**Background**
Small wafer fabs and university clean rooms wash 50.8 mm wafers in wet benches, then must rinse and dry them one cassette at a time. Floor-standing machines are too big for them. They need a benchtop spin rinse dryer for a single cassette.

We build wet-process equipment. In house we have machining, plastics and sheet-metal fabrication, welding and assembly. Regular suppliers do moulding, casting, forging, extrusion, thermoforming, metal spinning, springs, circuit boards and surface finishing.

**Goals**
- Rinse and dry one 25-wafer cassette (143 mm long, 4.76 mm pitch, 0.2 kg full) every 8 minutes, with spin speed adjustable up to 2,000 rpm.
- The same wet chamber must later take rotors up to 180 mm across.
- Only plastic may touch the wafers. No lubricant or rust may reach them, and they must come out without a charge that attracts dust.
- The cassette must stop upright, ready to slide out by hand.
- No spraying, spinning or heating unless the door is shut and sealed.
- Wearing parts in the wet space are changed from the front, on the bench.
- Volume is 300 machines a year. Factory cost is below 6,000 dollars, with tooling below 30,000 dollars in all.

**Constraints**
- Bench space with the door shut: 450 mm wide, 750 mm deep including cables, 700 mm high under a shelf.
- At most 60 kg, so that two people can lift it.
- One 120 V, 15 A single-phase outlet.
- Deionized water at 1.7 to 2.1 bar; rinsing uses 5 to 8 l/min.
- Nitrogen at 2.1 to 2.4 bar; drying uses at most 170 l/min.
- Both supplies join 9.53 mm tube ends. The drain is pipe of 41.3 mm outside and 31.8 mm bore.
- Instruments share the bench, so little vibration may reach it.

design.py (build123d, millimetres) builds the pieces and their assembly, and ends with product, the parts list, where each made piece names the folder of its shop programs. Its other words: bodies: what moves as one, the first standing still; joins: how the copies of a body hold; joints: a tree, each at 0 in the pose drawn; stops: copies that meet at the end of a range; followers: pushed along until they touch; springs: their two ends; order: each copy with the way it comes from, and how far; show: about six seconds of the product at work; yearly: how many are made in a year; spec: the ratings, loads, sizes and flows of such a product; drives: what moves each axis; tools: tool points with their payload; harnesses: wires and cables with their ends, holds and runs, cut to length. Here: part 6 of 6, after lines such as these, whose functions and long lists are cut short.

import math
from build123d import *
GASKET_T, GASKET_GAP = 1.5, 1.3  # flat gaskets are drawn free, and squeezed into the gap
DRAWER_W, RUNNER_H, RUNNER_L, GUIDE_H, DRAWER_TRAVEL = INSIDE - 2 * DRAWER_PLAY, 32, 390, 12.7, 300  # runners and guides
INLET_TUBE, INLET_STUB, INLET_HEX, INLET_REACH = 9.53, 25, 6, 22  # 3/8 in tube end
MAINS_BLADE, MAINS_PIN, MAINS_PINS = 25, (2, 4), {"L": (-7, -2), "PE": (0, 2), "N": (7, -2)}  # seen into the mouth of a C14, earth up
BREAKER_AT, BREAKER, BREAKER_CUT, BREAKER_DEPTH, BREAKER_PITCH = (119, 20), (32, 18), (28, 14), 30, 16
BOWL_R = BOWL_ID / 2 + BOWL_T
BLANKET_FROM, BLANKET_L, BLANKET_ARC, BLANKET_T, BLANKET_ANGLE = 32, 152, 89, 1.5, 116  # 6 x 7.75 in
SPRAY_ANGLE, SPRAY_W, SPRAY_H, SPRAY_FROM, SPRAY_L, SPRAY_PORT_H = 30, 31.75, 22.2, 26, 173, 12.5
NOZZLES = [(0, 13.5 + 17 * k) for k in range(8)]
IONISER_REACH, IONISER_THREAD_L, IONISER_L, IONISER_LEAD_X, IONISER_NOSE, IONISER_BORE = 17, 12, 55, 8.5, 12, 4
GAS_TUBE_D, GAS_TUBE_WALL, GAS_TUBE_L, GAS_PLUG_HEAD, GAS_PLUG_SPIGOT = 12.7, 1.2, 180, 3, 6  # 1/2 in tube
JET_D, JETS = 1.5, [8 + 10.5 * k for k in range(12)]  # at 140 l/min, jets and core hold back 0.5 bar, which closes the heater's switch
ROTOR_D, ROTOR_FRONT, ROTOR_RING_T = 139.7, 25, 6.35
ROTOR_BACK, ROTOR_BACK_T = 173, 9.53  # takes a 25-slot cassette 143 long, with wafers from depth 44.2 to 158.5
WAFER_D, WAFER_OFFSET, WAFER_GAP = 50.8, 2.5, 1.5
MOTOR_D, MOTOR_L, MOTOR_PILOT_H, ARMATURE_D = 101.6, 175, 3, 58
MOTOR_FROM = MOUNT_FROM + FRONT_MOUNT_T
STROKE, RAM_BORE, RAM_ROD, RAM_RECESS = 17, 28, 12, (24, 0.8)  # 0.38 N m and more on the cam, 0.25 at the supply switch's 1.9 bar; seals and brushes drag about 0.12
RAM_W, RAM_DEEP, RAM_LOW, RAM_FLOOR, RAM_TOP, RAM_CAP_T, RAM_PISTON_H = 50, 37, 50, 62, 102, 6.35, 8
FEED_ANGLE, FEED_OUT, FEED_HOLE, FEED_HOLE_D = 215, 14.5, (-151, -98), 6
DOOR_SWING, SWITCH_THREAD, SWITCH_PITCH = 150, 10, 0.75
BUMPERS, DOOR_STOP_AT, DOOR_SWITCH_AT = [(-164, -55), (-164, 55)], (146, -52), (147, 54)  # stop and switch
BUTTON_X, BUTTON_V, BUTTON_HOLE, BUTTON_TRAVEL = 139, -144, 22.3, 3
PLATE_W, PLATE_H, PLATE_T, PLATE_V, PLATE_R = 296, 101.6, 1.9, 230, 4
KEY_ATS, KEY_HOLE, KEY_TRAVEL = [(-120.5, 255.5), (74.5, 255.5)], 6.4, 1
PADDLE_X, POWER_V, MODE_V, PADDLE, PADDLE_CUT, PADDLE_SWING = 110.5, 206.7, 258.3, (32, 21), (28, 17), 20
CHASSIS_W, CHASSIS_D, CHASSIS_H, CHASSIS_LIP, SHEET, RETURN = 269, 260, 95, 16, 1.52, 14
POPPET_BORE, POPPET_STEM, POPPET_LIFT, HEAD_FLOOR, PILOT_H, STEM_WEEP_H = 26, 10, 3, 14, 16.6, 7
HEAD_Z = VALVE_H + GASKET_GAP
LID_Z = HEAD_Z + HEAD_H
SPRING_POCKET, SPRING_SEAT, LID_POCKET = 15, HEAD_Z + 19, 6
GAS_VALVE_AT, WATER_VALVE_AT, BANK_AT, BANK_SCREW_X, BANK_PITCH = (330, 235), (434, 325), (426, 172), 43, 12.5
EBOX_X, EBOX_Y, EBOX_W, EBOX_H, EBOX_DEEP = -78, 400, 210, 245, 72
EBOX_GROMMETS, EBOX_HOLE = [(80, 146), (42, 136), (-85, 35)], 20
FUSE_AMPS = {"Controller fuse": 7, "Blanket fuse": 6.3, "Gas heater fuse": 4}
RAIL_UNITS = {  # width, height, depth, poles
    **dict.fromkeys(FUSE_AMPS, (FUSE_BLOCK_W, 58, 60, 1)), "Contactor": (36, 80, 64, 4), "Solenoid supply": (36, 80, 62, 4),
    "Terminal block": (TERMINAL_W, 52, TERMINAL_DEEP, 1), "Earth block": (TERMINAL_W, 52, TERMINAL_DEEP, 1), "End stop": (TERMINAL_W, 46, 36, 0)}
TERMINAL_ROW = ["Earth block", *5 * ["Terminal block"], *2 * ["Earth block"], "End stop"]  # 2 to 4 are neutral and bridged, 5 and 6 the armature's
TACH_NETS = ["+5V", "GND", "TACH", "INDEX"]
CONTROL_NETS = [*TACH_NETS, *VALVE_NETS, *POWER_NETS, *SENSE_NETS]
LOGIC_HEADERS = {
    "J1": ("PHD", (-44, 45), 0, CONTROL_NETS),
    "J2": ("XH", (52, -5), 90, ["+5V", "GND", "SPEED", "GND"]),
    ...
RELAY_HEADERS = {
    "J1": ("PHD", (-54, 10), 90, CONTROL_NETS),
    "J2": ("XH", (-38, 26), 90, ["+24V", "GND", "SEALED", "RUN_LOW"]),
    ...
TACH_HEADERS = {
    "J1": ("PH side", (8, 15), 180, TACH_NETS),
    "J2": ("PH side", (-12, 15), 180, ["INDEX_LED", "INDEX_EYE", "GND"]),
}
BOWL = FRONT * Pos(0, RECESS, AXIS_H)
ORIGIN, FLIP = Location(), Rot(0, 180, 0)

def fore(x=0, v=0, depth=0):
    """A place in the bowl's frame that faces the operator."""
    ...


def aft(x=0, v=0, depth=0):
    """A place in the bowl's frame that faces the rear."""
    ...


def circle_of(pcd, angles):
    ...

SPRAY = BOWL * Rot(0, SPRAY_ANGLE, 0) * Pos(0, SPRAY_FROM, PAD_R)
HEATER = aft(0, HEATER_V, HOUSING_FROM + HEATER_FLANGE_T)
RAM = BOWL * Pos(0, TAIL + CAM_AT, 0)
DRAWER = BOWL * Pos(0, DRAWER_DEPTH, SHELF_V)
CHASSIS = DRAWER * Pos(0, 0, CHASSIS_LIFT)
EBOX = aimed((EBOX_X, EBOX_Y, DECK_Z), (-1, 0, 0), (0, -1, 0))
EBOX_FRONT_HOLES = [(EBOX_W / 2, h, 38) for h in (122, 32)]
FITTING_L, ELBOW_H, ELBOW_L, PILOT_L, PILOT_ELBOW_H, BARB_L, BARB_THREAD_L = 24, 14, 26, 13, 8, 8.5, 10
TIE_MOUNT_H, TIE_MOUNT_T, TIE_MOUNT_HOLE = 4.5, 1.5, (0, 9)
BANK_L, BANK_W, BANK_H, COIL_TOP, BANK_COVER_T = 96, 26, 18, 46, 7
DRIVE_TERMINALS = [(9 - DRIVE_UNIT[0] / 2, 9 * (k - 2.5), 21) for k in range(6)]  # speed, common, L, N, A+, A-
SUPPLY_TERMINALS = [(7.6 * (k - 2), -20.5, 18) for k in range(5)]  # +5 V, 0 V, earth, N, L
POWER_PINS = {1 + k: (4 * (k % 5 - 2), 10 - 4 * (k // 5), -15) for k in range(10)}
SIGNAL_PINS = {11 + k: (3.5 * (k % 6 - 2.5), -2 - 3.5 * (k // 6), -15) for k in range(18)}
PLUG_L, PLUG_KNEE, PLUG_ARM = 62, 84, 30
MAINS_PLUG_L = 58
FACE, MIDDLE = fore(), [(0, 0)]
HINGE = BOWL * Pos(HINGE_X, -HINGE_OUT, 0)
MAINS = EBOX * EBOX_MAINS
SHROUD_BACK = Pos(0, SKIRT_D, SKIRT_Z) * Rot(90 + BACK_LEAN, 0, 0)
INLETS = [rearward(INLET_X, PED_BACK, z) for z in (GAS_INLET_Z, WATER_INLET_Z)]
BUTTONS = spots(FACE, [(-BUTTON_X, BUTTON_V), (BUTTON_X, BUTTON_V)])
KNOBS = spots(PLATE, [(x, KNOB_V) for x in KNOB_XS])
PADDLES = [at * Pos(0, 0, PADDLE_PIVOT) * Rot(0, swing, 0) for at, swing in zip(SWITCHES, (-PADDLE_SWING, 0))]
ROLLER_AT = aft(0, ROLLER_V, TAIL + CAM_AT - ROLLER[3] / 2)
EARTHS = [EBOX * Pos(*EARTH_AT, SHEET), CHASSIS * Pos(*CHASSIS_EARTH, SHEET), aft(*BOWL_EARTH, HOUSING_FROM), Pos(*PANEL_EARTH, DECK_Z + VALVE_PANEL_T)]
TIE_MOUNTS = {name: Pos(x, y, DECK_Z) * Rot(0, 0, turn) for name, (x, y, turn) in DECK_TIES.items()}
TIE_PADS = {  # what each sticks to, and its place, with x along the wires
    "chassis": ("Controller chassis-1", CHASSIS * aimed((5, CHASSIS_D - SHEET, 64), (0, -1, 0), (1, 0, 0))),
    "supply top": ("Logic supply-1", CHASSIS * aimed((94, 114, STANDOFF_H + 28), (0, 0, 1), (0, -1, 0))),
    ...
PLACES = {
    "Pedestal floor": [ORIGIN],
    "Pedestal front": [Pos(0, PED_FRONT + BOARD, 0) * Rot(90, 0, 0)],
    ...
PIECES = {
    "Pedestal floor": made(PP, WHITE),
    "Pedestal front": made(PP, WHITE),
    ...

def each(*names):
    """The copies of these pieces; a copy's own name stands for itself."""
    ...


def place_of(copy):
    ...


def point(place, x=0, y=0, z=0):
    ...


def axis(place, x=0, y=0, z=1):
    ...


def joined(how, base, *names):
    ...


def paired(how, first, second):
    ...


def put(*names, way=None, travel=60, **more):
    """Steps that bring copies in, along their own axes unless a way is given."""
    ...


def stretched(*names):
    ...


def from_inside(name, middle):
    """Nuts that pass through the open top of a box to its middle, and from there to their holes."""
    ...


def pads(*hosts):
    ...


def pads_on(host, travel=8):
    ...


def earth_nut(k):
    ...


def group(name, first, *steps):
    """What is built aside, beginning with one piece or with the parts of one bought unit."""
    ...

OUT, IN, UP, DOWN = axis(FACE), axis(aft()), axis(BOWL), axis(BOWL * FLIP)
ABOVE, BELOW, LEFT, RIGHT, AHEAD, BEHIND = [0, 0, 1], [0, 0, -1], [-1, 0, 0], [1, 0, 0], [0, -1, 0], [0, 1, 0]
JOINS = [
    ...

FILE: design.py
    *[[dowel, f"Valve head-{k // 2 + 1}", "press"] for k, dowel in enumerate(each("Valve dowel"))],
    *joined("press", "Deck-1", "Deck insert"),  # knurled and melted in
    *paired("press", "Knob", "Potentiometer shaft"),
    *paired("press", "Mains plug", "Mains inlet"),  # held by its sprung contacts
    *joined("press", "Neutral bridge-1", *each("Terminal block")[:3]),  # held by its sprung pins
    *joined("press", "Live bridge-1", *FUSE_AMPS),  # held by its sprung pins
    *joined("press", "Controller chassis-1", "Controller standoff", "Chassis nut", "Earth stud-2"),
    *joined("press", "Electric box-1", "Relay standoff", "Rail nut", "Box nut", "Earth stud-1"),
    # Snapped and clipped
    *joined("snap", "Front panel-1", "Resistivity monitor", "Heater lamp", "Power lamp", "Sealed lamp", "Hose grommet"),
    *joined("snap", "Controller plate-1", "Time display", "Thumbwheel", "Speed meter", "Switch housing", "Step lamp", "Push key"),
    *joined("snap", "DIN rail-1", *RAIL_UNITS),
    *joined("snap", "Electric box-1", "Box grommet", "Breaker"),
    *paired("snap", "Drain grommet", "Pedestal back"),
    *paired("snap", "Bar sleeve", "Retaining bar"),
    *joined("snap", "Gas filter-1", "Filter clip"),
    *paired("snap", "Gun outlet", "Outlet coupling"),
]

BASE_STEPS = group(
    "base", "Pedestal floor", put("Pedestal side"), put("Pedestal front", "Pedestal back"), put("Deck"), put("Left rail", "Right rail", way=ABOVE),
    put("Deck insert"), stretched("Drain grommet"),
    group("outlet", "Outlet block", put("Outlet coupling", "Outlet elbow")), put("@outlet", way=ABOVE), put("Outlet screw"), put("Tie mount"), put("Tie screw"))

NOZZLE_STEPS = [group(f"nozzle {n}", f"Nozzle-{n}", put(f"Swirl vane-{n}", travel=10)) + put(f"@nozzle {n}", way=axis(SPRAY * FLIP), travel=20)
                for n in range(1, len(NOZZLES) + 1)]

BOWL_STEPS = group(
    "bowl", "Bowl shell", put("Bowl ring", way=OUT), put("Bowl back"), put("Spray pad", "Ioniser boss", "Bowl earth stud"), earth_nut(3),
    group("drain box", "Drain box", put("Weir", way=DOWN), put("Drain floor", way=DOWN), put("Drain socket", "Probe boss")), put("@drain box", way=DOWN),
    put("Left blanket", way=axis(place_of("Left blanket-1"), 1, 0, 0)), put("Right blanket", way=axis(place_of("Right blanket-1"), 1, 0, 0)),
    put("Spray gasket"), group("manifold", "Spray manifold", *NOZZLE_STEPS, put("Fitting-5")), put("@manifold", way=axis(SPRAY)),
    put("Manifold strap"), put("Manifold screw"), put("Port O-ring-1", "Port O-ring-2"), put("Resistivity probe", travel=80),
    put("Static eliminator"), put("Ioniser elbow"), pads_on("Bowl back"),
    group("heater", "Heater flange", put("Gas tube", way=OUT), put("Gas tube plug", way=OUT), put("Standpipe", "Body O-ring"),
          put("Heater core"), put("Heater body", travel=100), put("Body screw"),
          put("Heater O-ring", way=OUT, travel=200), put("Port O-ring-3"), put("Cartridge heater", travel=130), put("Thermostat", "Fitting-4")),
    put("@heater", way=IN, travel=260), put("Heater screw"),
    group("ferrofluid seal", "Ferrofluid seal", stretched("Seal O-ring")),
    group("seals", "Seal housing", put("@ferrofluid seal", way=IN), put("Housing O-ring", way=OUT)), put("@seals", way=IN),
    group("front mount", "Front mount", put("Motor rod"), put("Front rod screw")), put("@front mount", way=IN, travel=160), put("Housing screw"),
    put("Seal cap", travel=200), put("Wave spring", way=IN, travel=200),
    group("motor", "Motor case, Motor shaft", put("Bearing inner ring-1", "Bearing outer ring-1", way=OUT, travel=80),
          put("Bearing inner ring-2", "Bearing outer ring-2", travel=80), put("Shaft spacer", way=OUT), put("Drive key", way=UP)),
    put("@motor", way=IN, travel=260), put("Rear mount"), put("Rear rod screw", "Motor screw"),
    put("Bowl seal", way=OUT, travel=230), put("Drive plate", way=OUT, travel=260),
    group("drive screw", "Drive screw", stretched("Screw O-ring")), put("@drive screw", way=OUT, travel=230),
    group("rotor", "Rotor back", put("Guide rod", "Retaining bar", way=OUT), put("Rotor ring", way=OUT), put("Bar sleeve", way=DOWN, travel=120)),
    put("@rotor", way=OUT, travel=200), put("Rotor bolt"),
    put("Tail spacer"), put("Tachometer wheel"), put("Cam"), put("Cam locknut"), put("Cam set screw", travel=25),
    group("tachometer", "Tachometer board", put("Tachometer sensor")), put("@tachometer", way=DOWN, travel=30), put("Tachometer screw", travel=25),
    put("Upright sensor", way=LEFT), put("Sensor screw"),
    group("positioner", "Positioner body", put("Positioner spring"), group("piston", "Positioner piston", stretched("Piston O-ring")), put("@piston", way=UP, travel=90),
          put("Cap O-ring"), put("Positioner cap"), put("Cap screw"), put("Pilot elbow-3"), put("Roller inner ring", "Roller outer ring", way=DOWN), put("Roller pin")),
    put("@positioner", way=IN), put("Positioner screw"),
    group("seal tee", "Seal tee", put("Seal fitting-2", "Seal fitting-3", "Seal switch")),
    group("bracket", "Bowl bracket", put("@seal tee", way=BELOW), put("Tee screw")),
    put("@bracket", way=DOWN), put("Bracket screw", travel=230), pads_on("Bowl bracket"), pads_on("Front mount"),
    group("stand", "Base plate", put("Cheek", "Support rod", way=ABOVE), put("Base screw", "Rod foot screw"), put("Filter clip"), put("Clip screw"),
          put("Isolator", way=BELOW), put("Isolator screw")),
    put("@stand", way=BELOW, travel=160), put("Cheek screw", "Mount washer"), put("Mount bolt"), put("Rod head screw", travel=20))

DOOR_STEPS = group(
    "door", "Door ring", group("hinge leaf", "Hinge leaf", put("Hinge bar", way=RIGHT)), put("@hinge leaf", way=LEFT), put("Handle", way=RIGHT), put("Leaf screw"),
    put("Window O-ring", way=IN), group("window", "Window", stretched("Door seal"), put("Feed O-ring")), put("@window", way=IN), put("Door screw"), put("Door barb"))

PANEL_STEPS = group(
    "front panel", "Front panel", put("Upper hinge block", "Lower hinge block", "Hinge bumper", "Door stop", way=OUT), put("Block screw"), pads_on("Front panel"),
    put("Heater lamp", "Power lamp", "Sealed lamp"), put("Start button", "Start cap"), put("Stop button", "Stop cap"), put("Button nut"),
    put("Door switch", "Switch plunger", way=IN), put("Resistivity monitor", "Monitor lens", travel=90), stretched("Hose grommet"))


def poppet_rings(n):
    return [f"Stem O-ring-{n + 4}", f"Stem O-ring-{n}", f"Seat O-ring-{n}", f"Poppet O-ring-{n}"]


def valve_steps(name, k, *fittings):
    two, four = (2 * k - 1, 2 * k), range(4 * k - 3, 4 * k + 1)
    poppets = [group(f"poppet {n}", f"Poppet-{n}", stretched(*poppet_rings(n))) + put(f"@poppet {n}", way=RIGHT) for n in two]
    head = group(f"head {k}", f"Valve head-{k}", put(*[f"Valve dowel-{n}" for n in two], way=LEFT)) + put(f"@head {k}", way=RIGHT)
    return [*group(name, f"{name.capitalize()} body", *[put(fitting) for fitting in fittings], put(f"Valve gasket-{k}"), head,
                   put(*[f"Pilot fitting-{n}" for n in two]), *poppets, put(*[f"Valve spring-{n}" for n in two]), put(f"Valve lid-{k}")),
            *put(f"@{name}", way=RIGHT, travel=90), *put(*[f"Valve bolt-{n}" for n in four], travel=100), *put(*[f"Valve nut-{n}" for n in four])]


VALVE_STEPS = group(
    "valve panel", "Valve panel", put("Panel earth stud"), earth_nut(4), pads_on("Valve panel"),
    valve_steps("gas valve", 1, "Trickle orifice", "Elbow-2", "Elbow-3", "Ioniser fitting", "Fitting-3", "Pilot elbow-1", "Supply switch", "Heater switch"),
    valve_steps("water valve", 2, "Elbow-5", "Elbow-6", "Check valve"),
    group("solenoids", "Solenoid bank", put(*each("Pilot fitting")[4:], "Seal fitting-1"), put("Pilot elbow-2")), put("@solenoids", way=RIGHT, travel=90), put("Bank screw"),
    put("Bank nut"))

ELECTRIC_STEPS = group(
    "electric box", "Electric box", from_inside("Box nut", EBOX * Pos(0, EBOX_H / 2, EBOX_DEEP / 2)),
    put("Relay standoff", "Earth stud-1", "Rail nut", way=RIGHT), put(*each("Box grommet")[:3], way=RIGHT),
    put("Box grommet-4", "Box grommet-5", way=AHEAD), pads_on("Electric box", 30),
    put("DIN rail", travel=90), put("Rail screw", travel=90),
    *[put(copy, travel=90) for copy in each(*RAIL_UNITS, "Neutral bridge", "Live bridge")], earth_nut(1),
    put("Control socket", "Mains inlet", "Breaker"), put("Socket screw-3", "Socket screw-4", "Mains screw"))

CONTROLLER_STEPS = group(
    "controller", "Controller plate", put("Weld stud"), put("Time display", "Step lamp", "Fuse holder"), put("Fuse nut"),
    *[put(copy) for copy in each("Thumbwheel")], *[put(f"Push key-{n}", f"Key cap-{n}") for n in (1, 2)], put("Speed meter", "Meter glass"),
    *[put(f"Potentiometer-{n}", f"Potentiometer shaft-{n}", way=IN) for n in (1, 2, 3)], put("Potentiometer nut"), put("Knob"),
    *[put(f"Switch housing-{n}", f"Switch drum-{n}", f"Switch paddle-{n}", way=OUT) for n in (1, 2)],
    group("chassis", "Controller chassis", from_inside("Chassis nut", CHASSIS * Pos(0, CHASSIS_D / 2, CHASSIS_H / 2)),
          put("Controller standoff", "Earth stud-2", way=DOWN), earth_nut(2), pads_on("Controller chassis")),
    put("@chassis", way=IN), put("Stud nut", travel=12),
    put("Logic board", "Motor drive", "Logic supply", travel=100), put("Standoff screw", travel=100), pads_on("Logic supply"),
    put("Control inlet"), put("Socket screw-1", "Socket screw-2"), put("Controller lid"), put("Lid screw"))

DRAWER_STEPS = group(
    "drawer", "Drawer crossbar", put("Drawer side-1", way=LEFT), put("Drawer side-2", way=RIGHT), put("Drawer front", "Drawer back"),
    CONTROLLER_STEPS, put("@controller", way=OUT, travel=320), put("Controller screw", "Drawer screw"), put("Control plug-1"))

SHROUD_STEPS = group(
    "shroud", "Left side", put("Drawer guide-1", "Shroud ledge-1", "Shelf", way=RIGHT),
    group("back", "Shroud back", put("Baffle", way=axis(SHROUD_BACK)), put("Hatch roof")), put("@back", way=RIGHT, travel=380), put("Shelf screw"),
    group("right side", "Right side", put("Drawer guide-2", "Shroud ledge-2", way=LEFT)), put("@right side", way=RIGHT), put("Shroud top"))

ORDER = [
    *BASE_STEPS, *BOWL_STEPS, *group("machine", "@base", put("@bowl", way=ABOVE, travel=200), put("Floor screw")), {"put": ["@machine"]},
    *put("Drain gasket", travel=380), *put("Drain pipe", travel=380),
    *put("Inlet"), *put("Inlet nut", travel=20),
    *[{"put": [copy], "path": [[0, -20, 0], [0, 0, 400]]} for copy in ("Fitting-1", "Elbow-4")],
    *group("filter", "Gas filter", put("Fitting-2", "Elbow-1")), {"put": ["@filter"], "path": [[0, 0, 30], [10, 0, 0], [0, 0, 85], [150, 0, 0]]},
    *PANEL_STEPS, *put("Heat break ring", way=OUT), *put("@front panel", way=OUT, travel=100), *put("Panel screw"),
    *DOOR_STEPS, *put("@door", way=OUT), *put("Pivot washer", way=LEFT), *put("Pivot pin"), *put("Pivot screw", way=DOWN, travel=28), *put("Jam nut", travel=12),
    *VALVE_STEPS, *put("@valve panel", way=ABOVE, travel=300), {"put": each("Valve panel screw"), "path": [[0, 0, 32], [100, 0, 0]]},
    *ELECTRIC_STEPS, *put("@electric box", way=ABOVE, travel=300), {"put": each("Box screw"), "path": [[0, 0, 32], [-100, 0, 0]]},
    *put("Relay board", travel=70), *put("Relay screw"), *put("Electric cover", way=ABOVE, travel=260), *put("Cover screw"),
    *SHROUD_STEPS, *put("@shroud", way=BEHIND, travel=620), *put("Shroud screw", "Outlet spacer"), *put("Gun outlet"),
    *DRAWER_STEPS, *put("@drawer", way=OUT, travel=460),
    {"put": each("Catch washer"), "path": [axis(BOWL, 0, 6, 0), axis(BOWL, 26, 0, 27), axis(BOWL, 0, 70, 0)]}, *put("Catch screw", travel=80),
    *put("Angled plug", "Mains plug", travel=100),
]

# ---------------------------------------------------------------- hoses and cables

MOUTHS = {"Fitting": (0, FITTING_L), "Door barb": (0, BARB_L), **dict.fromkeys(("Elbow", "Check valve"), (ELBOW_L, ELBOW_H)),
          **dict.fromkeys(("Pilot fitting", "Seal fitting", "Ioniser fitting"), (0, PILOT_L)),
          **dict.fromkeys(("Pilot elbow", "Outlet elbow", "Ioniser elbow"), (PILOT_L, PILOT_ELBOW_H))}
PROCESS_TUBE, IONISER_TUBE = ("white PFA hose 3/8 in", 9.5), ("white PFA hose 4x2.5", 4)
PILOT_TUBE, SEAL_TUBE = ("blue PU hose 4x2.5", 4), ("yellow PU hose 3x1.6", 3)
WIRED_AFTER, DRAWER_WIRED_AFTER = "Relay screw-1", "Socket screw-1"
LEAD_WAY = (*circle_of(2, [22])[0], 0)
COLOURS = ("brown", "orange", "yellow", "blue", "violet", "grey")


def in_drawer(x, y, z):
    return point(CHASSIS, x, y, z)


def in_box(u, h, w=0):
    return point(EBOX, u, h, w)


def by_bowl(x, depth, v):
    return point(BOWL, x, depth, v)


def end(copy, by, at, out=(0, 0, -1), row=(1, 0, 0), **more):
    """Where wires meet a bought unit, in the unit's own coordinates."""
    place = place_of(copy)
    return {"on": copy, "by": by, "at": point(place, *at), "out": axis(place, *out), "row": axis(place, *row)} | more


def contacts(copy, by, pins, out):
    middle = [sum(c) / len(pins) for c in zip(*pins.values())]
    return end(copy, by, middle, out, pins={str(pin): point(place_of(copy), *at) for pin, at in pins.items()})


def strip(copy, entries, *numbers):
    return contacts(copy, "ferrule", {n: entries[n - 1] for n in numbers}, (0, 0, 1))


def terminals(name, *numbers, side=-1, copy=1):
    """Wire entries in the underside, or the top, of a device on the rail."""
    width, height, depth, poles = RAIL_UNITS[name]
    return contacts(f"{name}-{copy}", "ferrule", {n: (width * ((n - 0.5) / poles - 0.5), side * height / 2, depth - 22) for n in numbers}, (0, side, 0))


def row(*numbers, side=-1):
    """An end on each of these blocks of the terminal row: "under 3" or "over 3"."""
    return {f"{'under' if side < 0 else 'over'} {n}": terminals(name, 1, side=side, copy=TERMINAL_ROW[:n].count(name))
            for n, name in enumerate(TERMINAL_ROW, 1) if n in numbers}


def breaker_tab(side):
    return end("Breaker-1", "flag", (side * BREAKER_PITCH / 2, 0, -BREAKER_DEPTH - 7), (side, 0, 0), (0, 1, 0))


def header(board, ref, **more):
    return {"board": f"{board} board-1", "ref": ref} | more


def lug(k, stud, out):
    return {"on": stud, "by": "ring M4", "at": point(EARTHS[k - 1]), "out": axis(EARTHS[k - 1], *out), "row": axis(EARTHS[k - 1])}


def plug_end(socket, plug, at, out):
    return {"on": socket, "drawn": plug, "by": "M23 28", "amps": 7.5, "at": point(place_of(socket), *at), "out": out}


def ties(across, *names):
    copies = dict(zip(TIE_MOUNTS, each("Tie mount"))) | dict(zip(TIE_PADS, each("Tie pad")))
    return {name: {"tie": copies[name], "at": point(place_of(copies[name]), z=TIE_MOUNT_H + across / 2 + 0.1), "along": axis(place_of(copies[name]), 1, 0, 0)}
            for name in names}


def fork(place, at, along):
    return {"at": point(place, *at), "along": axis(place, *Vector(along).normalized())}


def harness(name, ends, holds, runs, wires, after=WIRED_AFTER, **more):
    return {"name": name, "after": after, "ends": ends, "holds": holds, "runs": runs, "wires": wires} | more


def signals(nets, a, b, first_a=1, first_b=1, gauge=26):
    """Thin wires from pin to pin, in the order of the nets."""
    colour = lambda k, net: "black" if net == "GND" else "red" if net[0] == "+" else COLOURS[k % len(COLOURS)]
    return [[net, f"{a}.{first_a + k}", f"{b}.{first_b + k}", f"AWG{gauge} {colour(first_a + k, net)}", 0.4 if net[0] == "+" else 0.1] for k, net in enumerate(nets)]


def lead(name, nets, a, b, *way, first_b=1, gauge=26, after=WIRED_AFTER, holds=None):
    return harness(name, {"a": a, "b": b}, holds or {}, [["a", *way, "b"]], signals(nets, "a", "b", 1, first_b, gauge), after)


def mouth(copy):
    (x, z), place = MOUTHS[copy.rpartition("-")[0]], place_of(copy)
    return {"on": copy, "by": "fitting", "at": point(place, x, 0, z), "out": axis(place, 1, 0, 0) if x else axis(place)}


def hose(name, tube, a, b, *way, after=WIRED_AFTER, holds=None):
    return harness(name, {"a": mouth(a), "b": mouth(b)}, holds or {}, [["a", *way, "b"]], [], after, cables=[{"kind": tube[0], "d": tube[1], "from": "a", "to": "b"}])


HOSES = [  # the filter rides on the floating frame, so its two hoses are left free
    hose("Gas supply", PROCESS_TUBE, "Fitting-1", "Fitting-2", 210, after="@filter"),
    hose("Filtered gas", PROCESS_TUBE, "Elbow-1", "Elbow-2", 240, [98, 165, 124], [96, 235, 140]),
    hose("Purge gas", PROCESS_TUBE, "Elbow-3", "Check valve-1", 122),
    hose("Drying gas", PROCESS_TUBE, "Fitting-3", "Fitting-4", 148),
    hose("Ioniser gas", IONISER_TUBE, "Ioniser fitting-1", "Ioniser elbow-1", 255, by_bowl(104, 250, 45), by_bowl(62, 222, 82), by_bowl(0, 215, 72),
         "bowl back", 180, by_bowl(-112, 205, 118), holds=ties(IONISER_TUBE[1], "bowl back")),
    hose("Water supply", PROCESS_TUBE, "Elbow-4", "Elbow-5", 84, "panel tab", 85, holds=ties(PROCESS_TUBE[1], "panel tab")),
    hose("Rinse water", PROCESS_TUBE, "Elbow-6", "Fitting-5", 147),
    hose("Pilot supply", PILOT_TUBE, "Pilot elbow-1", "Pilot elbow-2", 57),
    hose("Dry pilot", PILOT_TUBE, "Pilot fitting-6", "Pilot fitting-1", 71, "panel front", 145, [112, 388, 295], [135, 345, 305],
         holds=ties(PILOT_TUBE[1], "panel front")),
    hose("Trickle pilot", PILOT_TUBE, "Pilot fitting-5", "Pilot fitting-2", 149, [100, 398, 240], [116, 386, 278], [132, 360, 292]),
    hose("Purge pilot", PILOT_TUBE, "Pilot fitting-7", "Pilot fitting-4", 115),
    hose("Rinse pilot", PILOT_TUBE, "Pilot fitting-8", "Pilot fitting-3", 115),
    hose("Positioner line", PILOT_TUBE, "Pilot fitting-9", "Pilot elbow-3", 90, "panel rear", 148, [70, 495, 320], holds=ties(PILOT_TUBE[1], "panel rear")),
    hose("Gun line", PILOT_TUBE, "Pilot fitting-10", "Outlet elbow-1", 340, [108, 300, 160], [132, 200, 148]),
    hose("Seal line", SEAL_TUBE, "Seal fitting-1", "Seal fitting-2", 300, [112, 445, 228], [140, 430, 205], [147, 380, 165], "right deck",
         245, [120, 110, 150], holds=ties(SEAL_TUBE[1], "right deck")),
    hose("Door line", SEAL_TUBE, "Seal fitting-3", "Door barb-1", 100, "hinge", 162, [-150, 85, 185], *[point(FACE, *FEED_HOLE, z) for z in (-30, -2, 6)],
         holds=ties(SEAL_TUBE[1], "hinge")),
]

# Supplies
#   120 V 15 A: inlet and breaker on the electric box, then three fuses on the rail
#   120 V 7 A: controller fuse, control cable, power switch; in the controller's plate a 5 A fuse for the drive and a 1 A fuse for both supplies
#   90 V DC 5 A: motor drive, behind the contactor
#   24 V 1.5 A: supply on the rail, relay feed; 5 V 2 A: supply in the controller, logic feed
#   Stop button and door switch cut READY_IN. Behind them the door seal's pressure switch makes SEALED, which feeds the contactor (motor and
#   heaters), the rinse, purge and drying solenoids, the ioniser, the green lamp and, through the supply's switch, the input GAS_OK
# Loads and inputs
#   Motor, 4.8 A: drive, control cable, terminals 5 and 6, motor leads; the drive's resistor brakes it whenever the drive is unpowered
#   Gas heater, 3.1 A: 4 A fuse, contactor, relay board, heater loom, through its pressure switch and thermostat
#   Blankets, 4.8 A: 6.3 A fuse, contactor, relay board, heater loom; both elements, the thermostat and the cut-out lie in series, so neither
#   blanket can heat without the one that is sensed
#   Six pilot solenoids and supply pressure switch, 24 V; tachometer and upright sensor, 5 V: relay board, valve loom
#   Start, stop, door switch, seal switch, three lamps, monitor and its probe, 24 V: relay board, front panel loom
#   Ioniser, 24 V: relay board, ioniser lead; contactor coil, 24 V: relay board, relay feed
CONTROL_CORES = {1: ("L_IN", 5), 2: ("L_SUPPLY", 0.4), 3: ("L_DRIVE", 4.4), 4: ("L_RUN", 4.4), 6: ("PE", 0), 7: ("N", 4.6), 8: ("PE", 0), 9: ("A+", 4.8),
                 10: ("A-", 4.8), **{pin: (net, 0.1) for pin, net in zip(SIGNAL_PINS, CONTROL_NETS)}}  # net and amps; pin 6 takes the screen's drain wire

CONTROLLER_WIRING = [
    harness("Controller power",
            {"socket": contacts("Control inlet-1", "solder", POWER_PINS, (0, 0, -1)), "earth": lug(2, "Earth stud-2", (-1, 0, 0)),
             "drive": strip("Motor drive-1", DRIVE_TERMINALS, 3, 4, 5, 6), "supply": strip("Logic supply-1", SUPPLY_TERMINALS, 3, 4, 5),
             "switch": end("Switch housing-1", "spade 4.8", (4.5, 0, -37), pitch=9),
             **{f"fuse {n}": end(f"Fuse holder-{n}", "solder", (0, 0, -41), pitch=6) for n in (1, 2)}},
            {"left": fork(CHASSIS, (-55, 226, 64), (1, 0, 0)), "rear": fork(CHASSIS, (50, 236, 64), (1, -1, 0)), "front": fork(CHASSIS, (102, 92, 52), (0.3, -1, 0.3)),
             **ties(9.4, "chassis"), **ties(8.2, "supply top")},
            [["socket", 50, "left", 70, "chassis", 51, "rear", 140, in_drawer(85, 170, 58), "supply top", 27, "front", 56, "switch"],
             ["left", 80, "earth"], ["rear", 52, "drive"], ["front", 36, "supply"], ["front", 55, "fuse 1"], ["front", 60, "fuse 2"]],
            [["L_IN", "socket.1", "switch.1", "AWG16 black", 5], ["L_ON", "switch.2", "fuse 1.1", "AWG16 black", 5],
             ["L_ON", "fuse 1.1", "fuse 2.1", "AWG18 black", 0.6],
             ["L_DRIVE", "fuse 1.2", "socket.3", "AWG18 brown", 4.4], ["L_RUN", "socket.4", "drive.3", "AWG18 orange", 4.4],
             ["L_SUPPLY", "fuse 2.2", "socket.2", "AWG18 violet", 0.4], ["L_SUPPLY", "fuse 2.2", "supply.5", "AWG18 violet", 0.2],
             ["N", "socket.7", "drive.4", "AWG18 white", 4.6],
             ["N", "drive.4", "supply.4", "AWG18 white", 0.2],
             ["PE", "socket.8", "earth.1", "AWG16 green-yellow"], ["PE", "earth.1", "supply.3", "AWG18 green-yellow"],
             ["A+", "drive.5", "socket.9", "AWG18 red", 4.8], ["A-", "drive.6", "socket.10", "AWG18 blue", 4.8]], DRAWER_WIRED_AFTER),
    harness("Logic feed",
            {"board": header("Logic", "J2"), "supply": strip("Logic supply-1", SUPPLY_TERMINALS, 1, 2), "drive": strip("Motor drive-1", DRIVE_TERMINALS, 1, 2)},
            {"fork": fork(CHASSIS, (8, 133, 40), (0.3, 0, 1))},
            [["board", 22, "fork", 100, in_drawer(45, 95, 55), "supply"], {"via": ["fork", 60, "drive"], "cover": "twisted"}],
            signals(["+5V", "GND"], "board", "supply", gauge=22) + signals(["SPEED", "GND"], "board", "drive", 3, gauge=22), DRAWER_WIRED_AFTER),
    lead("Controller signals", CONTROL_NETS, header("Logic", "J1"), contacts("Control inlet-1", "solder", SIGNAL_PINS, (0, 0, -1)), 80,
         first_b=11, after=DRAWER_WIRED_AFTER),
    *[lead(f"Thumbwheel lead {n}", LOGIC_HEADERS[f"J{n + 2}"][3], header("Logic", f"J{n + 2}", keyed=f"label {n}"),
           end(f"Thumbwheel-{n}", "solder", (0, 0, -38), pitch=2.54), 65, after=DRAWER_WIRED_AFTER) for n in (1, 2, 3)],
    lead("Display lead", LOGIC_HEADERS["J6"][3], header("Logic", "J6"), end("Time display-1", "JST PH 5", (0, 0, -30)), 120, after=DRAWER_WIRED_AFTER),
    harness("Step lamp leads",
            {"board": header("Logic", "J7"), "key": end("Push key-1", "solder", (0, 0, -25), pitch=3.5),
             **{f"lamp {n}": end(f"Step lamp-{n}", "solder", (0, 0, -25), pitch=3.5) for n in (1, 2, 3)}},
            {"fork": fork(CHASSIS, (-90, 68, 56), (0, -1, 0))},
            [["board", 55, "fork", 65, "key"], ["fork", 55, "lamp 1"], ["fork", 50, "lamp 2"], ["fork", 65, "lamp 3"]],
            signals(["ADVANCE", "GND"], "board", "key") + [wire for n in (1, 2, 3) for wire in signals([f"LED{n}", "GND"], "board", f"lamp {n}", 2 * n + 1)],
            DRAWER_WIRED_AFTER),
    harness("Knob leads",
            {"board": header("Logic", "J8"), **{f"knob {n}": end(f"Potentiometer-{n}", "solder", (0, 15.5, -PLATE_T - 5), pitch=7) for n in (1, 2, 3)}},
            {"fork": fork(CHASSIS, (20, 52, 42), (0.3, -1, 0))},
            [["board", 55, "fork", 55, "knob 1"], ["fork", 50, "knob 2"], ["fork", 70, "knob 3"]],
            [wire for n in (1, 2, 3) for wire in signals(["GND", f"KNOB{n}", "+5V"], "board", f"knob {n}", 3 * n - 2)], DRAWER_WIRED_AFTER),
    harness("Meter leads",
            {"board": header("Logic", "J9"), "meter": end("Speed meter-1", "solder", (0, 0, -49), pitch=20), "key": end("Push key-2", "solder", (0, 0, -25), pitch=3.5),
             "mode": end("Switch housing-2", "solder", (0, 0, -37), pitch=9)},
            {"first": fork(CHASSIS, (18, 85, 72), (1, -1, 0.5)), "second": fork(CHASSIS, (68, 62, 78), (1, -0.5, 0))},
            [["board", 65, "first", 60, "second", 55, "mode"], ["first", 45, "meter"], ["second", 41, "key"]],
            signals(["METER", "GND"], "board", "meter") + signals(["SILENCE", "GND"], "board", "key", 3) + signals(["MANUAL", "GND", "AUTO"], "board", "mode", 5),
            DRAWER_WIRED_AFTER),
    {"name": "Control cable",  # the eighteen signal cores lie in a screen of their own, which is earthed in the electric box
     "ends": {"a": plug_end("Control inlet-1", "Control plug-1", (0, 0, PLUG_L), IN),
              "b": plug_end("Control socket-1", "Angled plug-1", (-PLUG_ARM, 0, PLUG_KNEE), RIGHT)},
     "runs": [["a", 815, [-85, 530, 470], [-20, 585, 455], [100, 600, 400], [130, 605, 300], [60, 595, 220], "b"]],
     "cables": [{"kind": "9x1 + 18x0.14 grey screened control cable", "d": 11.5, "from": "a", "to": "b",
                 "cores": [[net, str(pin), str(pin), f"black {1 if pin in POWER_PINS else 0.14} mm2", amps] for pin, (net, amps) in CONTROL_CORES.items()]}]},
]

BOX_WIRING = [
    {"name": "Mains cord",
     "ends": {"plug": {"on": "Mains inlet-1", "drawn": "Mains plug-1", "by": "C13", "at": point(MAINS, z=MAINS_PLUG_L), "out": BEHIND},
              "wall": {"by": "open", "at": [-172, 650, 6], "out": RIGHT}},
     "runs": [["plug", 230, "wall"]],
     "cables": [{"kind": "3x2.08 grey mains cable", "d": 8.5, "from": "wall", "to": "plug",
                 "cores": [["L", "L", "L", "black", 13], ["N", "N", "N", "white", 13], ["PE", "PE", "PE", "green-yellow", 0]]}]},
    harness("Mains",
            {"inlet": contacts("Mains inlet-1", "spade 4.8", {pin: (x, y, -MAINS_BLADE) for pin, (x, y) in MAINS_PINS.items()}, (0, 0, -1)),
             "breaker": breaker_tab(-1), **row(1, 2), "earth": lug(1, "Earth stud-1", (-1, 0, 0))},
            {"fork": fork(EBOX, (-56, 82, 12), (0, 1, 0.2)), **ties(7.2, "box back")},
            [["inlet", 62, "box back", 21, "fork", 31, "breaker"], ["fork", 124, in_box(-5, 118, 26), "under 2"],
             ["fork", 118, in_box(-5, 124, 24), "under 1"], ["fork", 68, "earth"]],
            [["L", "inlet.L", "breaker.1", "AWG14 black", 13], ["N", "inlet.N", "under 2.1", "AWG14 white", 13],
             ["PE", "inlet.PE", "earth.1", "AWG14 green-yellow"], ["PE", "earth.1", "under 1.1", "AWG14 green-yellow"]]),
    harness("Fuse feed", {"breaker": breaker_tab(1), "fuses": terminals("Gas heater fuse", 1)}, {}, [["breaker", 51, "fuses"]],
            [["L_BUS", "breaker.1", "fuses.1", "AWG14 black", 13]]),
    *[harness(f"{name} link", {"fuse": terminals(name, 1, side=1), "contactor": terminals("Contactor", pole, side=1)}, {}, [["fuse", length, "contactor"]],
              [[net, "fuse.1", f"contactor.{pole}", "AWG18 violet", amps]])
      for name, pole, length, net, amps in (("Blanket fuse", 1, 36, "L_BOWL_IN", 4.8), ("Gas heater fuse", 2, 40, "L_GAS_IN", 3.1))],
    harness("Box power",
            {"socket": contacts("Control socket-1", "solder", POWER_PINS, (0, 0, -1)), "fuse": terminals("Controller fuse", 1, side=1),
             "heaters": terminals("Contactor", 1, 2), "drive": terminals("Contactor", 3, side=1), "run": terminals("Contactor", 3),
             "supply": terminals("Solenoid supply", 3, 4), **row(3, 4), **row(4, 5, 6, 7, 8, side=1), "board": header("Relay", "J6")},
            {"low": fork(EBOX, (-68, 92, 52), (1, 1, 0.5)), "high": fork(EBOX, (-92, 212, 40), (0.2, 1, 0)), "middle": fork(EBOX, (-12, 108, 58), (1, 0, 0)),
             "top": fork(EBOX, (15, 236, 29), (1, 0, 0)), "fan": fork(EBOX, (18, 118, 42), (1, 0.8, -0.7)), **ties(7.8, "box wall"), **ties(6.8, "box roof")},
            [["socket", 31, "low", 80, "box wall", 54, "high", 90, in_box(-60, 235, 28), "box roof", 31, "top"], ["high", 46, in_box(-80, 230, 44), "fuse"],
             ["high", 90, in_box(-60, 234, 58), "drive"],
             ["low", 65, "middle", 38, "fan"], ["middle", 44, "supply"], ["low", 65, "run"], ["middle", 47, "board", 90, "heaters"],
             ["fan", 43, "under 3"], ["fan", 45, "under 4"], *[["top", length, f"over {n}"] for n, length in enumerate((36, 42, 47, 52, 57), 4)]],
            [["L_IN", "fuse.1", "socket.1", "AWG16 black", 5], ["L_SUPPLY", "socket.2", "supply.3", "AWG18 violet", 0.4],
             ["L_DRIVE", "socket.3", "drive.3", "AWG18 brown", 4.4], ["L_RUN", "run.3", "socket.4", "AWG18 orange", 4.4],
             ["L_BOWL_RUN", "heaters.1", "board.1", "AWG18 black", 4.8], ["L_GAS_RUN", "heaters.2", "board.3", "AWG18 black", 3.1],
             ["N", "under 3.1", "supply.4", "AWG18 white", 0.4], ["N", "under 4.1", "board.5", "AWG16 white", 7.9],
             ["N", "over 4.1", "socket.7", "AWG18 white", 4.6], ["PE", "over 7.1", "socket.8", "AWG16 green-yellow"],
             ["PE", "over 8.1", "socket.6", "AWG18 green-yellow"],
             ["A+", "socket.9", "over 5.1", "AWG18 red", 4.8], ["A-", "socket.10", "over 6.1", "AWG18 blue", 4.8]]),
    harness("Relay feed", {"board": header("Relay", "J2"), "supply": terminals("Solenoid supply", 1, 2),
                           "A1": terminals("Contactor", 4, side=1), "A2": terminals("Contactor", 4)},
            {"fork": fork(EBOX, (-16, 108, 40), (0, 1, 0.2))},
            [["board", 32, "fork", 32, "supply"], ["fork", 32, "A2"],
             ["fork", 165, in_box(-17, 138, 58), in_box(-14, 160, 67), in_box(-14, 205, 67), in_box(-20, 234, 58), "A1"]],
            [["+24V", "supply.1", "board.1", "AWG22 red", 1], ["GND", "supply.2", "board.2", "AWG22 black", 1],
             ["SEALED", "board.3", "A1.4", "AWG22 600 V blue", 0.13], ["RUN_LOW", "A2.4", "board.4", "AWG22 600 V grey", 0.13]]),
    lead("Box signals", CONTROL_NETS, header("Relay", "J1"), contacts("Control socket-1", "solder", SIGNAL_PINS, (0, 0, -1)), 70, first_b=11),
]

MACHINE_WIRING = [
    harness("Motor leads",
            {"motor": end("Motor case-1", "lead", Vector(LEAD_WAY) * MOTOR_D / 2 + (0, 0, MOTOR_L - 70), LEAD_WAY, (0, 0, 1)), **row(5, 6, 7)},
            {"fan": fork(EBOX, (45, 130, 11), (0.3, -0.4, 1))},
            [["motor", 75, [-66, 378, 295], in_box(*EBOX_GROMMETS[1]), "fan"], *[["fan", length, f"under {n}"] for n, length in enumerate((29, 30, 31), 5)]],
            [["A+", "motor.1", "under 5.1", "AWG18 red", 4.8], ["A-", "motor.2", "under 6.1", "AWG18 blue", 4.8],
             ["PE", "motor.3", "under 7.1", "AWG18 green-yellow"]]),
    harness("Heater loom",
            {"gas": header("Relay", "J7"), "bowl": header("Relay", "J8", keyed="red housing"), **row(8),
             "earth": lug(3, "Bowl earth stud-1", (0, 1, 0)), "panel": lug(4, "Panel earth stud-1", circle_of(2, [-50])[0] + (0,)),
             **{side: end(f"{side.capitalize()} blanket-1", "lead", (BOWL_R + 3.5, 0, BLANKET_L), (0, 0, 1), (0, 1, 0)) for side in ("left", "right")},
             "thermostat": end("Thermostat-1", "flag", (0, 0, 19), (0, -1, 0), pitch=10), "cartridge": end("Cartridge heater-1", "lead", (0, 0, 16), (0, 0, 1)),
             "switch": end("Heater switch-1", "flag", (0, 0, 35), (0, 1, 0), pitch=10)},
            {"box": fork(EBOX, (80, 120, 45), (1, 0, -0.2)), "first": fork(BOWL, (-112, 230, -5), (0.3, -0.5, 1)), "second": fork(BOWL, (66, 238, 62), (1, 0, -0.3)),
             "heater": fork(BOWL, (30, 285, 137), (-0.5, 1, 0.2)), "third": fork(BOWL, (122, 222, -30), (0.2, 0, -1)), **ties(6.5, "mount left", "mount right")},
            [["gas", 65, "box", 59, in_box(*EBOX_FRONT_HOLES[0]), "first", 110, "mount left", 80, "mount right", 30, "second", 115, "third", 150, [138, 275, 190],
              "switch"],
             ["bowl", 44, "box"], ["under 8", 45, "box"], ["first", 85, "left"], ["second", 46, "earth"], ["third", 51, "right"],
             ["third", 145, [148, 280, 180], "panel"],
             ["second", 103, "heater", 130, by_bowl(15, 365, 134), "cartridge"], ["heater", 42, "thermostat"]],
            [["L_GAS", "gas.1", "switch.1", "AWG18 silicone black", 3.1], ["L_FLOW", "switch.2", "thermostat.1", "AWG18 silicone brown", 3.1],
             ["L_COOL", "thermostat.2", "cartridge.1", "AWG18 PTFE orange", 3.1], ["N", "cartridge.2", "gas.2", "AWG18 PTFE white", 3.1],
             ["L_BOWL", "bowl.1", "left.1", "AWG18 silicone black", 4.8], ["L_WARM", "left.2", "right.1", "AWG18 silicone red", 4.8],
             ["N", "right.2", "bowl.2", "AWG18 silicone white", 4.8],
             ["PE", "under 8.1", "earth.1", "AWG16 green-yellow"], ["PE", "earth.1", "panel.1", "AWG18 green-yellow"]]),
    lead("Ioniser lead", RELAY_HEADERS["J9"][3], header("Relay", "J9"), end("Static eliminator-1", "lead", (-IONISER_LEAD_X, 0, IONISER_L), (0, 0, 1)),
         55, "box front", 165, in_box(*EBOX_GROMMETS[0]), [-68, 312, 296], by_bowl(-74, 225, 32), "bowl left", 195, by_bowl(-112, 200, 112), by_bowl(-138, 122, 156),
         gauge=24, holds=ties(2.8, "box front", "bowl left")),
    harness("Valve loom",
            {"board": header("Relay", "J3", fitted_in_place=True, keyed="blue housing"), "switch": end("Supply switch-1", "flag", (0, 0, 35), (0, 1, 0), pitch=10),
             "bank": end("Solenoid bank-1", "JST PH 8", (3 * BANK_PITCH, 0, COIL_TOP + BANK_COVER_T / 2), (1, 0, 0), (0, 1, 0)),
             "counter": header("Relay", "J5"), "tachometer": header("Tachometer", "J1")},
            {"inside": fork(EBOX, (-8, 18, 44), (-1, -0.5, 0.5)), "outside": fork(ORIGIN, (-52, 498, 174), (1, 0.6, -0.2)),
             "fork": fork(ORIGIN, (130, 500, 155), (0.2, -1, 0.1)),
             **ties(5.9, "box floor"), **ties(5.4, "rear left", "rear right"), **ties(2.8, "valve foot")},
            [["board", 30, "inside", 29, "box floor", 115, in_box(-52, 10, 34), in_box(-72, 24, 16), in_box(*EBOX_GROMMETS[2]), "outside", 50, "rear left", 120, "rear right", 44, "fork",
              120, "valve foot", 105, "switch"],
             ["counter", 36, "inside"], ["outside", 100, [-10, 525, 190], "tachometer"], ["fork", 41, "bank"]],
            [*signals(RELAY_HEADERS["J3"][3][:8], "board", "bank", gauge=24), *signals(["SEALED", "GAS_OK_IN"], "board", "switch", 9, gauge=24),
             *signals(TACH_NETS, "counter", "tachometer")]),
    lead("Upright sensor lead", TACH_HEADERS["J2"][3], header("Tachometer", "J2"), end("Upright sensor-1", "lead", (49, 0, 14), (0, 0, 1)), 80),
    harness("Front panel loom",
            {"board": header("Relay", "J4", fitted_in_place=True), "door": end("Door switch-1", "solder", (0, 0, -41), pitch=6),
             "seal": end("Seal switch-1", "flag", (0, 0, 35), (0, 1, 0), pitch=10),
             **{name: end(f"{name.capitalize()} button-1", "spade 4.8", (0, 0, -47), pitch=10) for name in ("start", "stop")},
             **{name: end(f"{name.capitalize()} lamp-1", "solder", (0, 0, -25), pitch=3.5) for name in ("heater", "power", "sealed")},
             "monitor": end("Resistivity monitor-1", "pluggable 3.81 3", (14, -5, -70)), "cell": end("Resistivity monitor-1", "JST XH 4", (-14, -5, -70)),
             "probe": end("Resistivity probe-1", "lead", (0, 0, 32), (0, 0, 1))},
            {"left fork": fork(ORIGIN, (-135, 135, 165), (0.1, -1, 0.2)), "lamps": fork(BOWL, (-152, 42, 108), (0.1, 0.4, 1)),
             "right fork": fork(ORIGIN, (140, 108, 195), (0.5, 0, 1)),
             "door fork": fork(BOWL, (158, 55, 25), (0, 1, 1)), "top fork": fork(BOWL, (140, 118, 95), (-0.1, 0.3, 1)),
             **ties(5.4, "left deck"), **ties(3.4, "low left", "high left"), **ties(4.4, "bracket left", "bracket right"), **ties(5.7, "right")},
            [["board", 145, in_box(*EBOX_FRONT_HOLES[1]), "left deck", 90, "left fork", 110, "bracket left", 125, "bracket right", 100, "right fork", 130, "right", 80,
              "door fork", 105, "top fork", 70, "monitor"],
             ["left fork", 60, "start"], ["left fork", 148, by_bowl(-158, 60, -100), "low left", 125, "high left", 65, "lamps", 70, "heater"],
             ["lamps", 50, "power"], ["lamps", 31, "sealed"],
             ["right fork", 160, [100, 116, 160], "seal"],
             ["right fork", 41, "stop"], ["probe", 115, [108, 155, 155], "right fork"], ["door fork", 39, "door"], ["top fork", 80, "cell"]],
            [*signals(["+24V", "START_IN"], "board", "start", gauge=24), *signals(["+24V", "GND", "WATER_OK_IN"], "board", "monitor", 8, gauge=24),
             *[["+24V", f"{a}.1", f"{b}.1", "AWG24 red", 0.1] for a, b in (("start", "power"), ("power", "heater"))],
             ["GND", "sealed.2", "power.2", "AWG24 black", 0.1], ["GND", "power.2", "board.4", "AWG24 black", 0.1],
             ["GAS_HEAT_LOW", "heater.2", "board.5", "AWG24 orange", 0.1],
             ["+24V", "board.6", "stop.1", "AWG24 red", 0.4], ["NOT_STOPPED", "stop.2", "door.1", "AWG24 grey", 0.4],
             ["READY_IN", "door.2", "seal.1", "AWG24 brown", 0.4], ["READY_IN", "seal.1", "board.7", "AWG24 brown", 0.1],
             ["SEALED", "seal.2", "board.3", "AWG24 blue", 0.4], ["SEALED", "seal.2", "sealed.1", "AWG24 blue", 0.1]],
            cables=[{"kind": "4x0.08 screened cable", "d": 3.5, "from": "probe", "to": "cell",
                     "cores": [[net, str(n), str(n), COLOURS[n], 0.01] for n, net in enumerate(("CELL_A", "CELL_B", "TEMP_A", "TEMP_B"), 1)]}]),
]

# ---------------------------------------------------------------- product

POPPETS = ("dry valve", "trickle valve", "purge valve", "rinse valve")
KNOB_NAMES, SWITCH_NAMES = ("rinse speed", "first dry speed", "second dry speed"), ("power switch", "mode switch")
KEY_NAMES = "advance key", "silence key"
PILOT_BAR = 2.4
RATED_TORQUE, PEAK_TORQUE, BRAKING_TORQUE = 1.42, 2.2, 4  # at 4.8 A, at the drive's limit of 7.5 A, and on its braking resistor


def joint(name, kind, place, way=(0, 0, 1), on="frame", **more):
    return {"name": name, "type": kind, "on": on, "moves": name, "at": point(place), "axis": axis(place, *way)} | more


def thrust(bore_d, rod_d=0):
    return round(PILOT_BAR / 10 * math.pi / 4 * (bore_d ** 2 - rod_d ** 2))


def flow(medium, valve, inlet, outlet):
    return {"of": medium, "bar": PILOT_BAR, "in": point(inlet), "out": point(outlet), "open": {valve: POPPET_LIFT}, "shut": {valve: 0}}


RAM_THRUST, POPPET_THRUST = thrust(RAM_BORE), thrust(POPPET_BORE, POPPET_STEM)  # before the return springs take their share

product = {
    "name": "Spin rinse dryer",
    "yearly": 300,
    "pieces": {name: piece if "bought" in piece else {"folder": name.lower().replace(" ", "_")} | piece for name, piece in PIECES.items()},
    "bodies": {
        "frame": [],
        "rotor": each("Rotor ring", "Rotor back", "Guide rod", "Retaining bar", "Bar sleeve", "Rotor bolt", "Drive plate", "Drive screw", "Screw O-ring", "Drive key",
                      "Shaft spacer", "Motor shaft", "Bearing inner ring", "Tail spacer", "Tachometer wheel", "Cam", "Cam set screw", "Cam locknut"),
        "door": each("Door ring", "Window", "Window O-ring", "Feed O-ring", "Door seal", "Door screw", "Door barb", "Hinge leaf", "Hinge bar", "Handle", "Leaf screw"),
        "drawer": each("Drawer front", "Drawer side", "Drawer crossbar", "Drawer back", "Catch washer", "Catch screw", "Drawer screw",
                       "Controller plate", "Controller screw", "Weld stud", "Stud nut",
                       "Controller chassis", "Controller lid", "Lid screw", "Time display", "Step lamp", "Thumbwheel", "Push key", "Speed meter", "Meter glass",
                       "Potentiometer", "Potentiometer nut", "Switch housing", "Fuse holder", "Fuse nut", "Controller standoff", "Logic board", "Motor drive",
                       "Logic supply", "Standoff screw", "Control inlet", "Socket screw-1", "Socket screw-2", "Control plug-1", "Earth stud-2", "Lock washer-2",
                       "Earth nut-2", "Chassis nut", *pads("Controller chassis", "Logic supply")),
        "door switch": each("Switch plunger"),
        "positioner": each("Positioner piston", "Piston O-ring", "Roller pin", "Roller inner ring"),
        "roller": each("Roller outer ring"),
        "start": each("Start cap"),
        "stop": each("Stop cap"),
        **{name: [f"Poppet-{n}", *poppet_rings(n)] for n, name in enumerate(POPPETS, 1)},
        **{name: [f"Knob-{n}", f"Potentiometer shaft-{n}"] for n, name in enumerate(KNOB_NAMES, 1)},
        **{name: [f"Switch paddle-{n}", f"Switch drum-{n}"] for n, name in enumerate(SWITCH_NAMES, 1)},
        **{name: [cap] for name, cap in zip(KEY_NAMES, each("Key cap"))},
    },
    "joins": JOINS,
    "joints": [
        joint("rotor", "hinge", aft(depth=MOTOR_FROM)),
        joint("door", "hinge", HINGE, (0, 0, -1), range=[0, DOOR_SWING], holds_by="hand"),  # on the leaning hinge its weight holds it shut or open
        joint("drawer", "slide", DRAWER, (0, -1, 0), range=[0, DRAWER_TRAVEL], holds_by="hand"),  # slope and friction keep it in
        joint("door switch", "slide", fore(*DOOR_SWITCH_AT), range=[0, 2]),
        joint("positioner", "slide", RAM * Pos(0, 0, RAM_FLOOR), (0, 0, -1), range=[0, STROKE]),
        joint("roller", "hinge", ROLLER_AT, on="positioner"),
        *[joint(name, "slide", at, (0, 0, -1), range=[0, BUTTON_TRAVEL], holds_by="hand") for name, at in zip(("start", "stop"), BUTTONS)],
        *[joint(name, "slide", at * Pos(0, 0, HEAD_Z), range=[0, POPPET_LIFT]) for name, at in zip(POPPETS, PLACES["Poppet"])],
        *[joint(name, "hinge", KNOBS[k], (0, 0, -1), "drawer", range=[-150, 150], holds_by=[f"Potentiometer-{k + 1}", f"Potentiometer shaft-{k + 1}"])
          for k, name in enumerate(KNOB_NAMES)],
        joint("power switch", "hinge", PADDLES[0], (0, 1, 0), "drawer", range=[0, 2 * PADDLE_SWING], holds_by=["Switch housing-1", "Switch drum-1"]),
        joint("mode switch", "hinge", PADDLES[1], (0, 1, 0), "drawer", range=[-PADDLE_SWING, PADDLE_SWING], holds_by=["Switch housing-2", "Switch drum-2"]),
        *[joint(name, "slide", at, (0, 0, -1), "drawer", range=[0, KEY_TRAVEL], holds_by="hand") for name, at in zip(KEY_NAMES, PLACES["Push key"])],
    ],
    "stops": [
        {"joint": "door", "at": 0, "between": ["Handle-1", "Door stop-1"]},
        {"joint": "door", "at": DOOR_SWING, "between": ["Hinge leaf-1", "Hinge bumper-1"]},
        {"joint": "drawer", "at": 0, "between": ["Drawer front-1", "Drawer guide-1"]},
        {"joint": "drawer", "at": DRAWER_TRAVEL, "between": ["Catch washer-1", "Shelf screw-1"]},
        {"joint": "positioner", "at": 0, "between": ["Positioner piston-1", "Positioner cap-1"]},
        {"joint": "positioner", "at": STROKE, "between": ["Roller outer ring-1", "Cam-1"]},
        *[{"joint": name, "at": 0, "between": [f"Poppet-{n}", "Gas valve body-1" if n < 3 else "Water valve body-1"]} for n, name in enumerate(POPPETS, 1)],
        *[{"joint": name, "at": POPPET_LIFT, "between": [f"Poppet-{n}", f"Valve lid-{(n + 1) // 2}"]} for n, name in enumerate(POPPETS, 1)],
    ],
    "followers": [{"joint": "door switch", "between": ["Switch plunger-1", "Handle-1"], "toward": 1}],
    "springs": [
        {"copy": "Positioner spring-1", "from": ["frame", point(RAM, z=RAM_FLOOR)], "to": ["positioner", point(RAM, z=RAM_TOP - RAM_PISTON_H)]},
        *[{"copy": f"Valve spring-{k + 1}", "from": [POPPETS[k], point(at, z=SPRING_SEAT)], "to": ["frame", point(at, z=LID_Z + LID_POCKET)]}
          for k, at in enumerate(PLACES["Poppet"])],
    ],
    "drives": [
        {"joint": "rotor", "by": ["Motor case-1", "Motor shaft-1"], "rated": RATED_TORQUE, "peak": PEAK_TORQUE, "speed": 2400 * 6, "brake": False},
        {"joint": "positioner", "by": ["Positioner body-1", "Positioner piston-1"], "rated": RAM_THRUST, "peak": RAM_THRUST, "speed": 40},
        *[{"joint": name, "by": [f"Valve head-{(n + 1) // 2}", f"Poppet-{n}"], "rated": POPPET_THRUST, "peak": POPPET_THRUST, "speed": 30}
          for n, name in enumerate(POPPETS, 1)],
    ],
    # The most that the drive carries, with the bowl's largest rotor; each rotor is balanced for its own cassette
    "tools": [{"on": "Rotor back-1", "at": point(aft(0, -WAFER_OFFSET, (ROTOR_FRONT + ROTOR_BACK) / 2)), "payload_kg": 1}],
    "harnesses": HOSES + CONTROLLER_WIRING + BOX_WIRING + MACHINE_WIRING,
    "order": ORDER,
    "show": [
        {"move": {"door": 115, "power switch": 2 * PADDLE_SWING}, "seconds": 1.1},
        {"move": {"door": 0, "rinse speed": -60, "first dry speed": 110, "second dry speed": -60}, "seconds": 1.1},
        {"move": {"start": BUTTON_TRAVEL, "trickle valve": POPPET_LIFT, "rinse valve": POPPET_LIFT}, "seconds": 0.2},
        {"move": {"start": 0, "rotor": 540}, "seconds": 1.3, "steady": True},
        {"move": {"rinse valve": 0, "purge valve": POPPET_LIFT, "rotor": 900}, "seconds": 0.5, "steady": True},
        {"move": {"purge valve": 0, "trickle valve": 0, "dry valve": POPPET_LIFT, "rotor": 2160}, "seconds": 1.5, "steady": True},
        {"move": {"dry valve": 0, "trickle valve": POPPET_LIFT, "positioner": STROKE}, "seconds": 0.4},
        {"move": {"door": 100}, "seconds": 0.9},
    ],
    "spec": {
        "size": [None, None, 615],
        "grams": 50000,
        "volts": 120, "watts": 1550, "rpm": 2400, "bar": PILOT_BAR, "wafer": WAFER_D, "range_c": [15, 100],  # rinse water to drying gas
        "wetted": each("Bowl shell", "Bowl ring", "Bowl back", "Spray pad", "Spray manifold", "Nozzle", "Swirl vane", "Drain box", "Drain floor", "Weir", "Drain socket",
                       "Drain gasket", "Drain pipe", "Rotor ring", "Rotor back", "Guide rod", "Retaining bar", "Bar sleeve", "Drive plate", "Drive screw", "Gas tube",
                       "Gas tube plug", "Window", "Door seal", "Inlet", "Water valve body", "Gas valve body", "Valve head", "Valve gasket", "Poppet",
                       "Probe boss", "Spray gasket", "Seal housing", "Bowl seal", "Rotor bolt", "Heater flange", "Heater body", "Heater core",
                       "Static eliminator", "Ioniser elbow", "Ioniser fitting", "Ioniser boss", "Trickle orifice", "Standpipe", "Body O-ring", "Seat O-ring",
                       *each("Stem O-ring")[:4]),
        "meets": ["DI water", "N2"],
        "hot": {"Cartridge heater-1": 220, "Heater core-1": 165, "Left blanket-1": 70, "Right blanket-1": 70},
        "flows": [flow("water", "rinse valve", INLETS[1] * Pos(0, 0, INLET_STUB), SPRAY * Pos(*NOZZLES[0], GASKET_GAP + SPRAY_PORT_H)),
                  flow("nitrogen", "purge valve", INLETS[0] * Pos(0, 0, INLET_STUB), SPRAY * Pos(*NOZZLES[0], GASKET_GAP + SPRAY_PORT_H)),
                  *[flow("nitrogen", valve, INLETS[0] * Pos(0, 0, INLET_STUB), HEATER * Pos(0, 0, JETS[0] - GAS_TUBE_L)) for valve in POPPETS[:2]]],
        "loads": [{"joint": "rotor", "newton_metres": BRAKING_TORQUE},
                  *[{"in": copy, "bar": PILOT_BAR} for copy in each("Gas valve body", "Water valve body", "Spray manifold", "Heater body", "Positioner body")]],
        "mates": [[inlet, "weld end 9.53", point(at, z=INLET_HEX + INLET_STUB), BEHIND] for inlet, at in zip(each("Inlet"), INLETS)],
    },
}
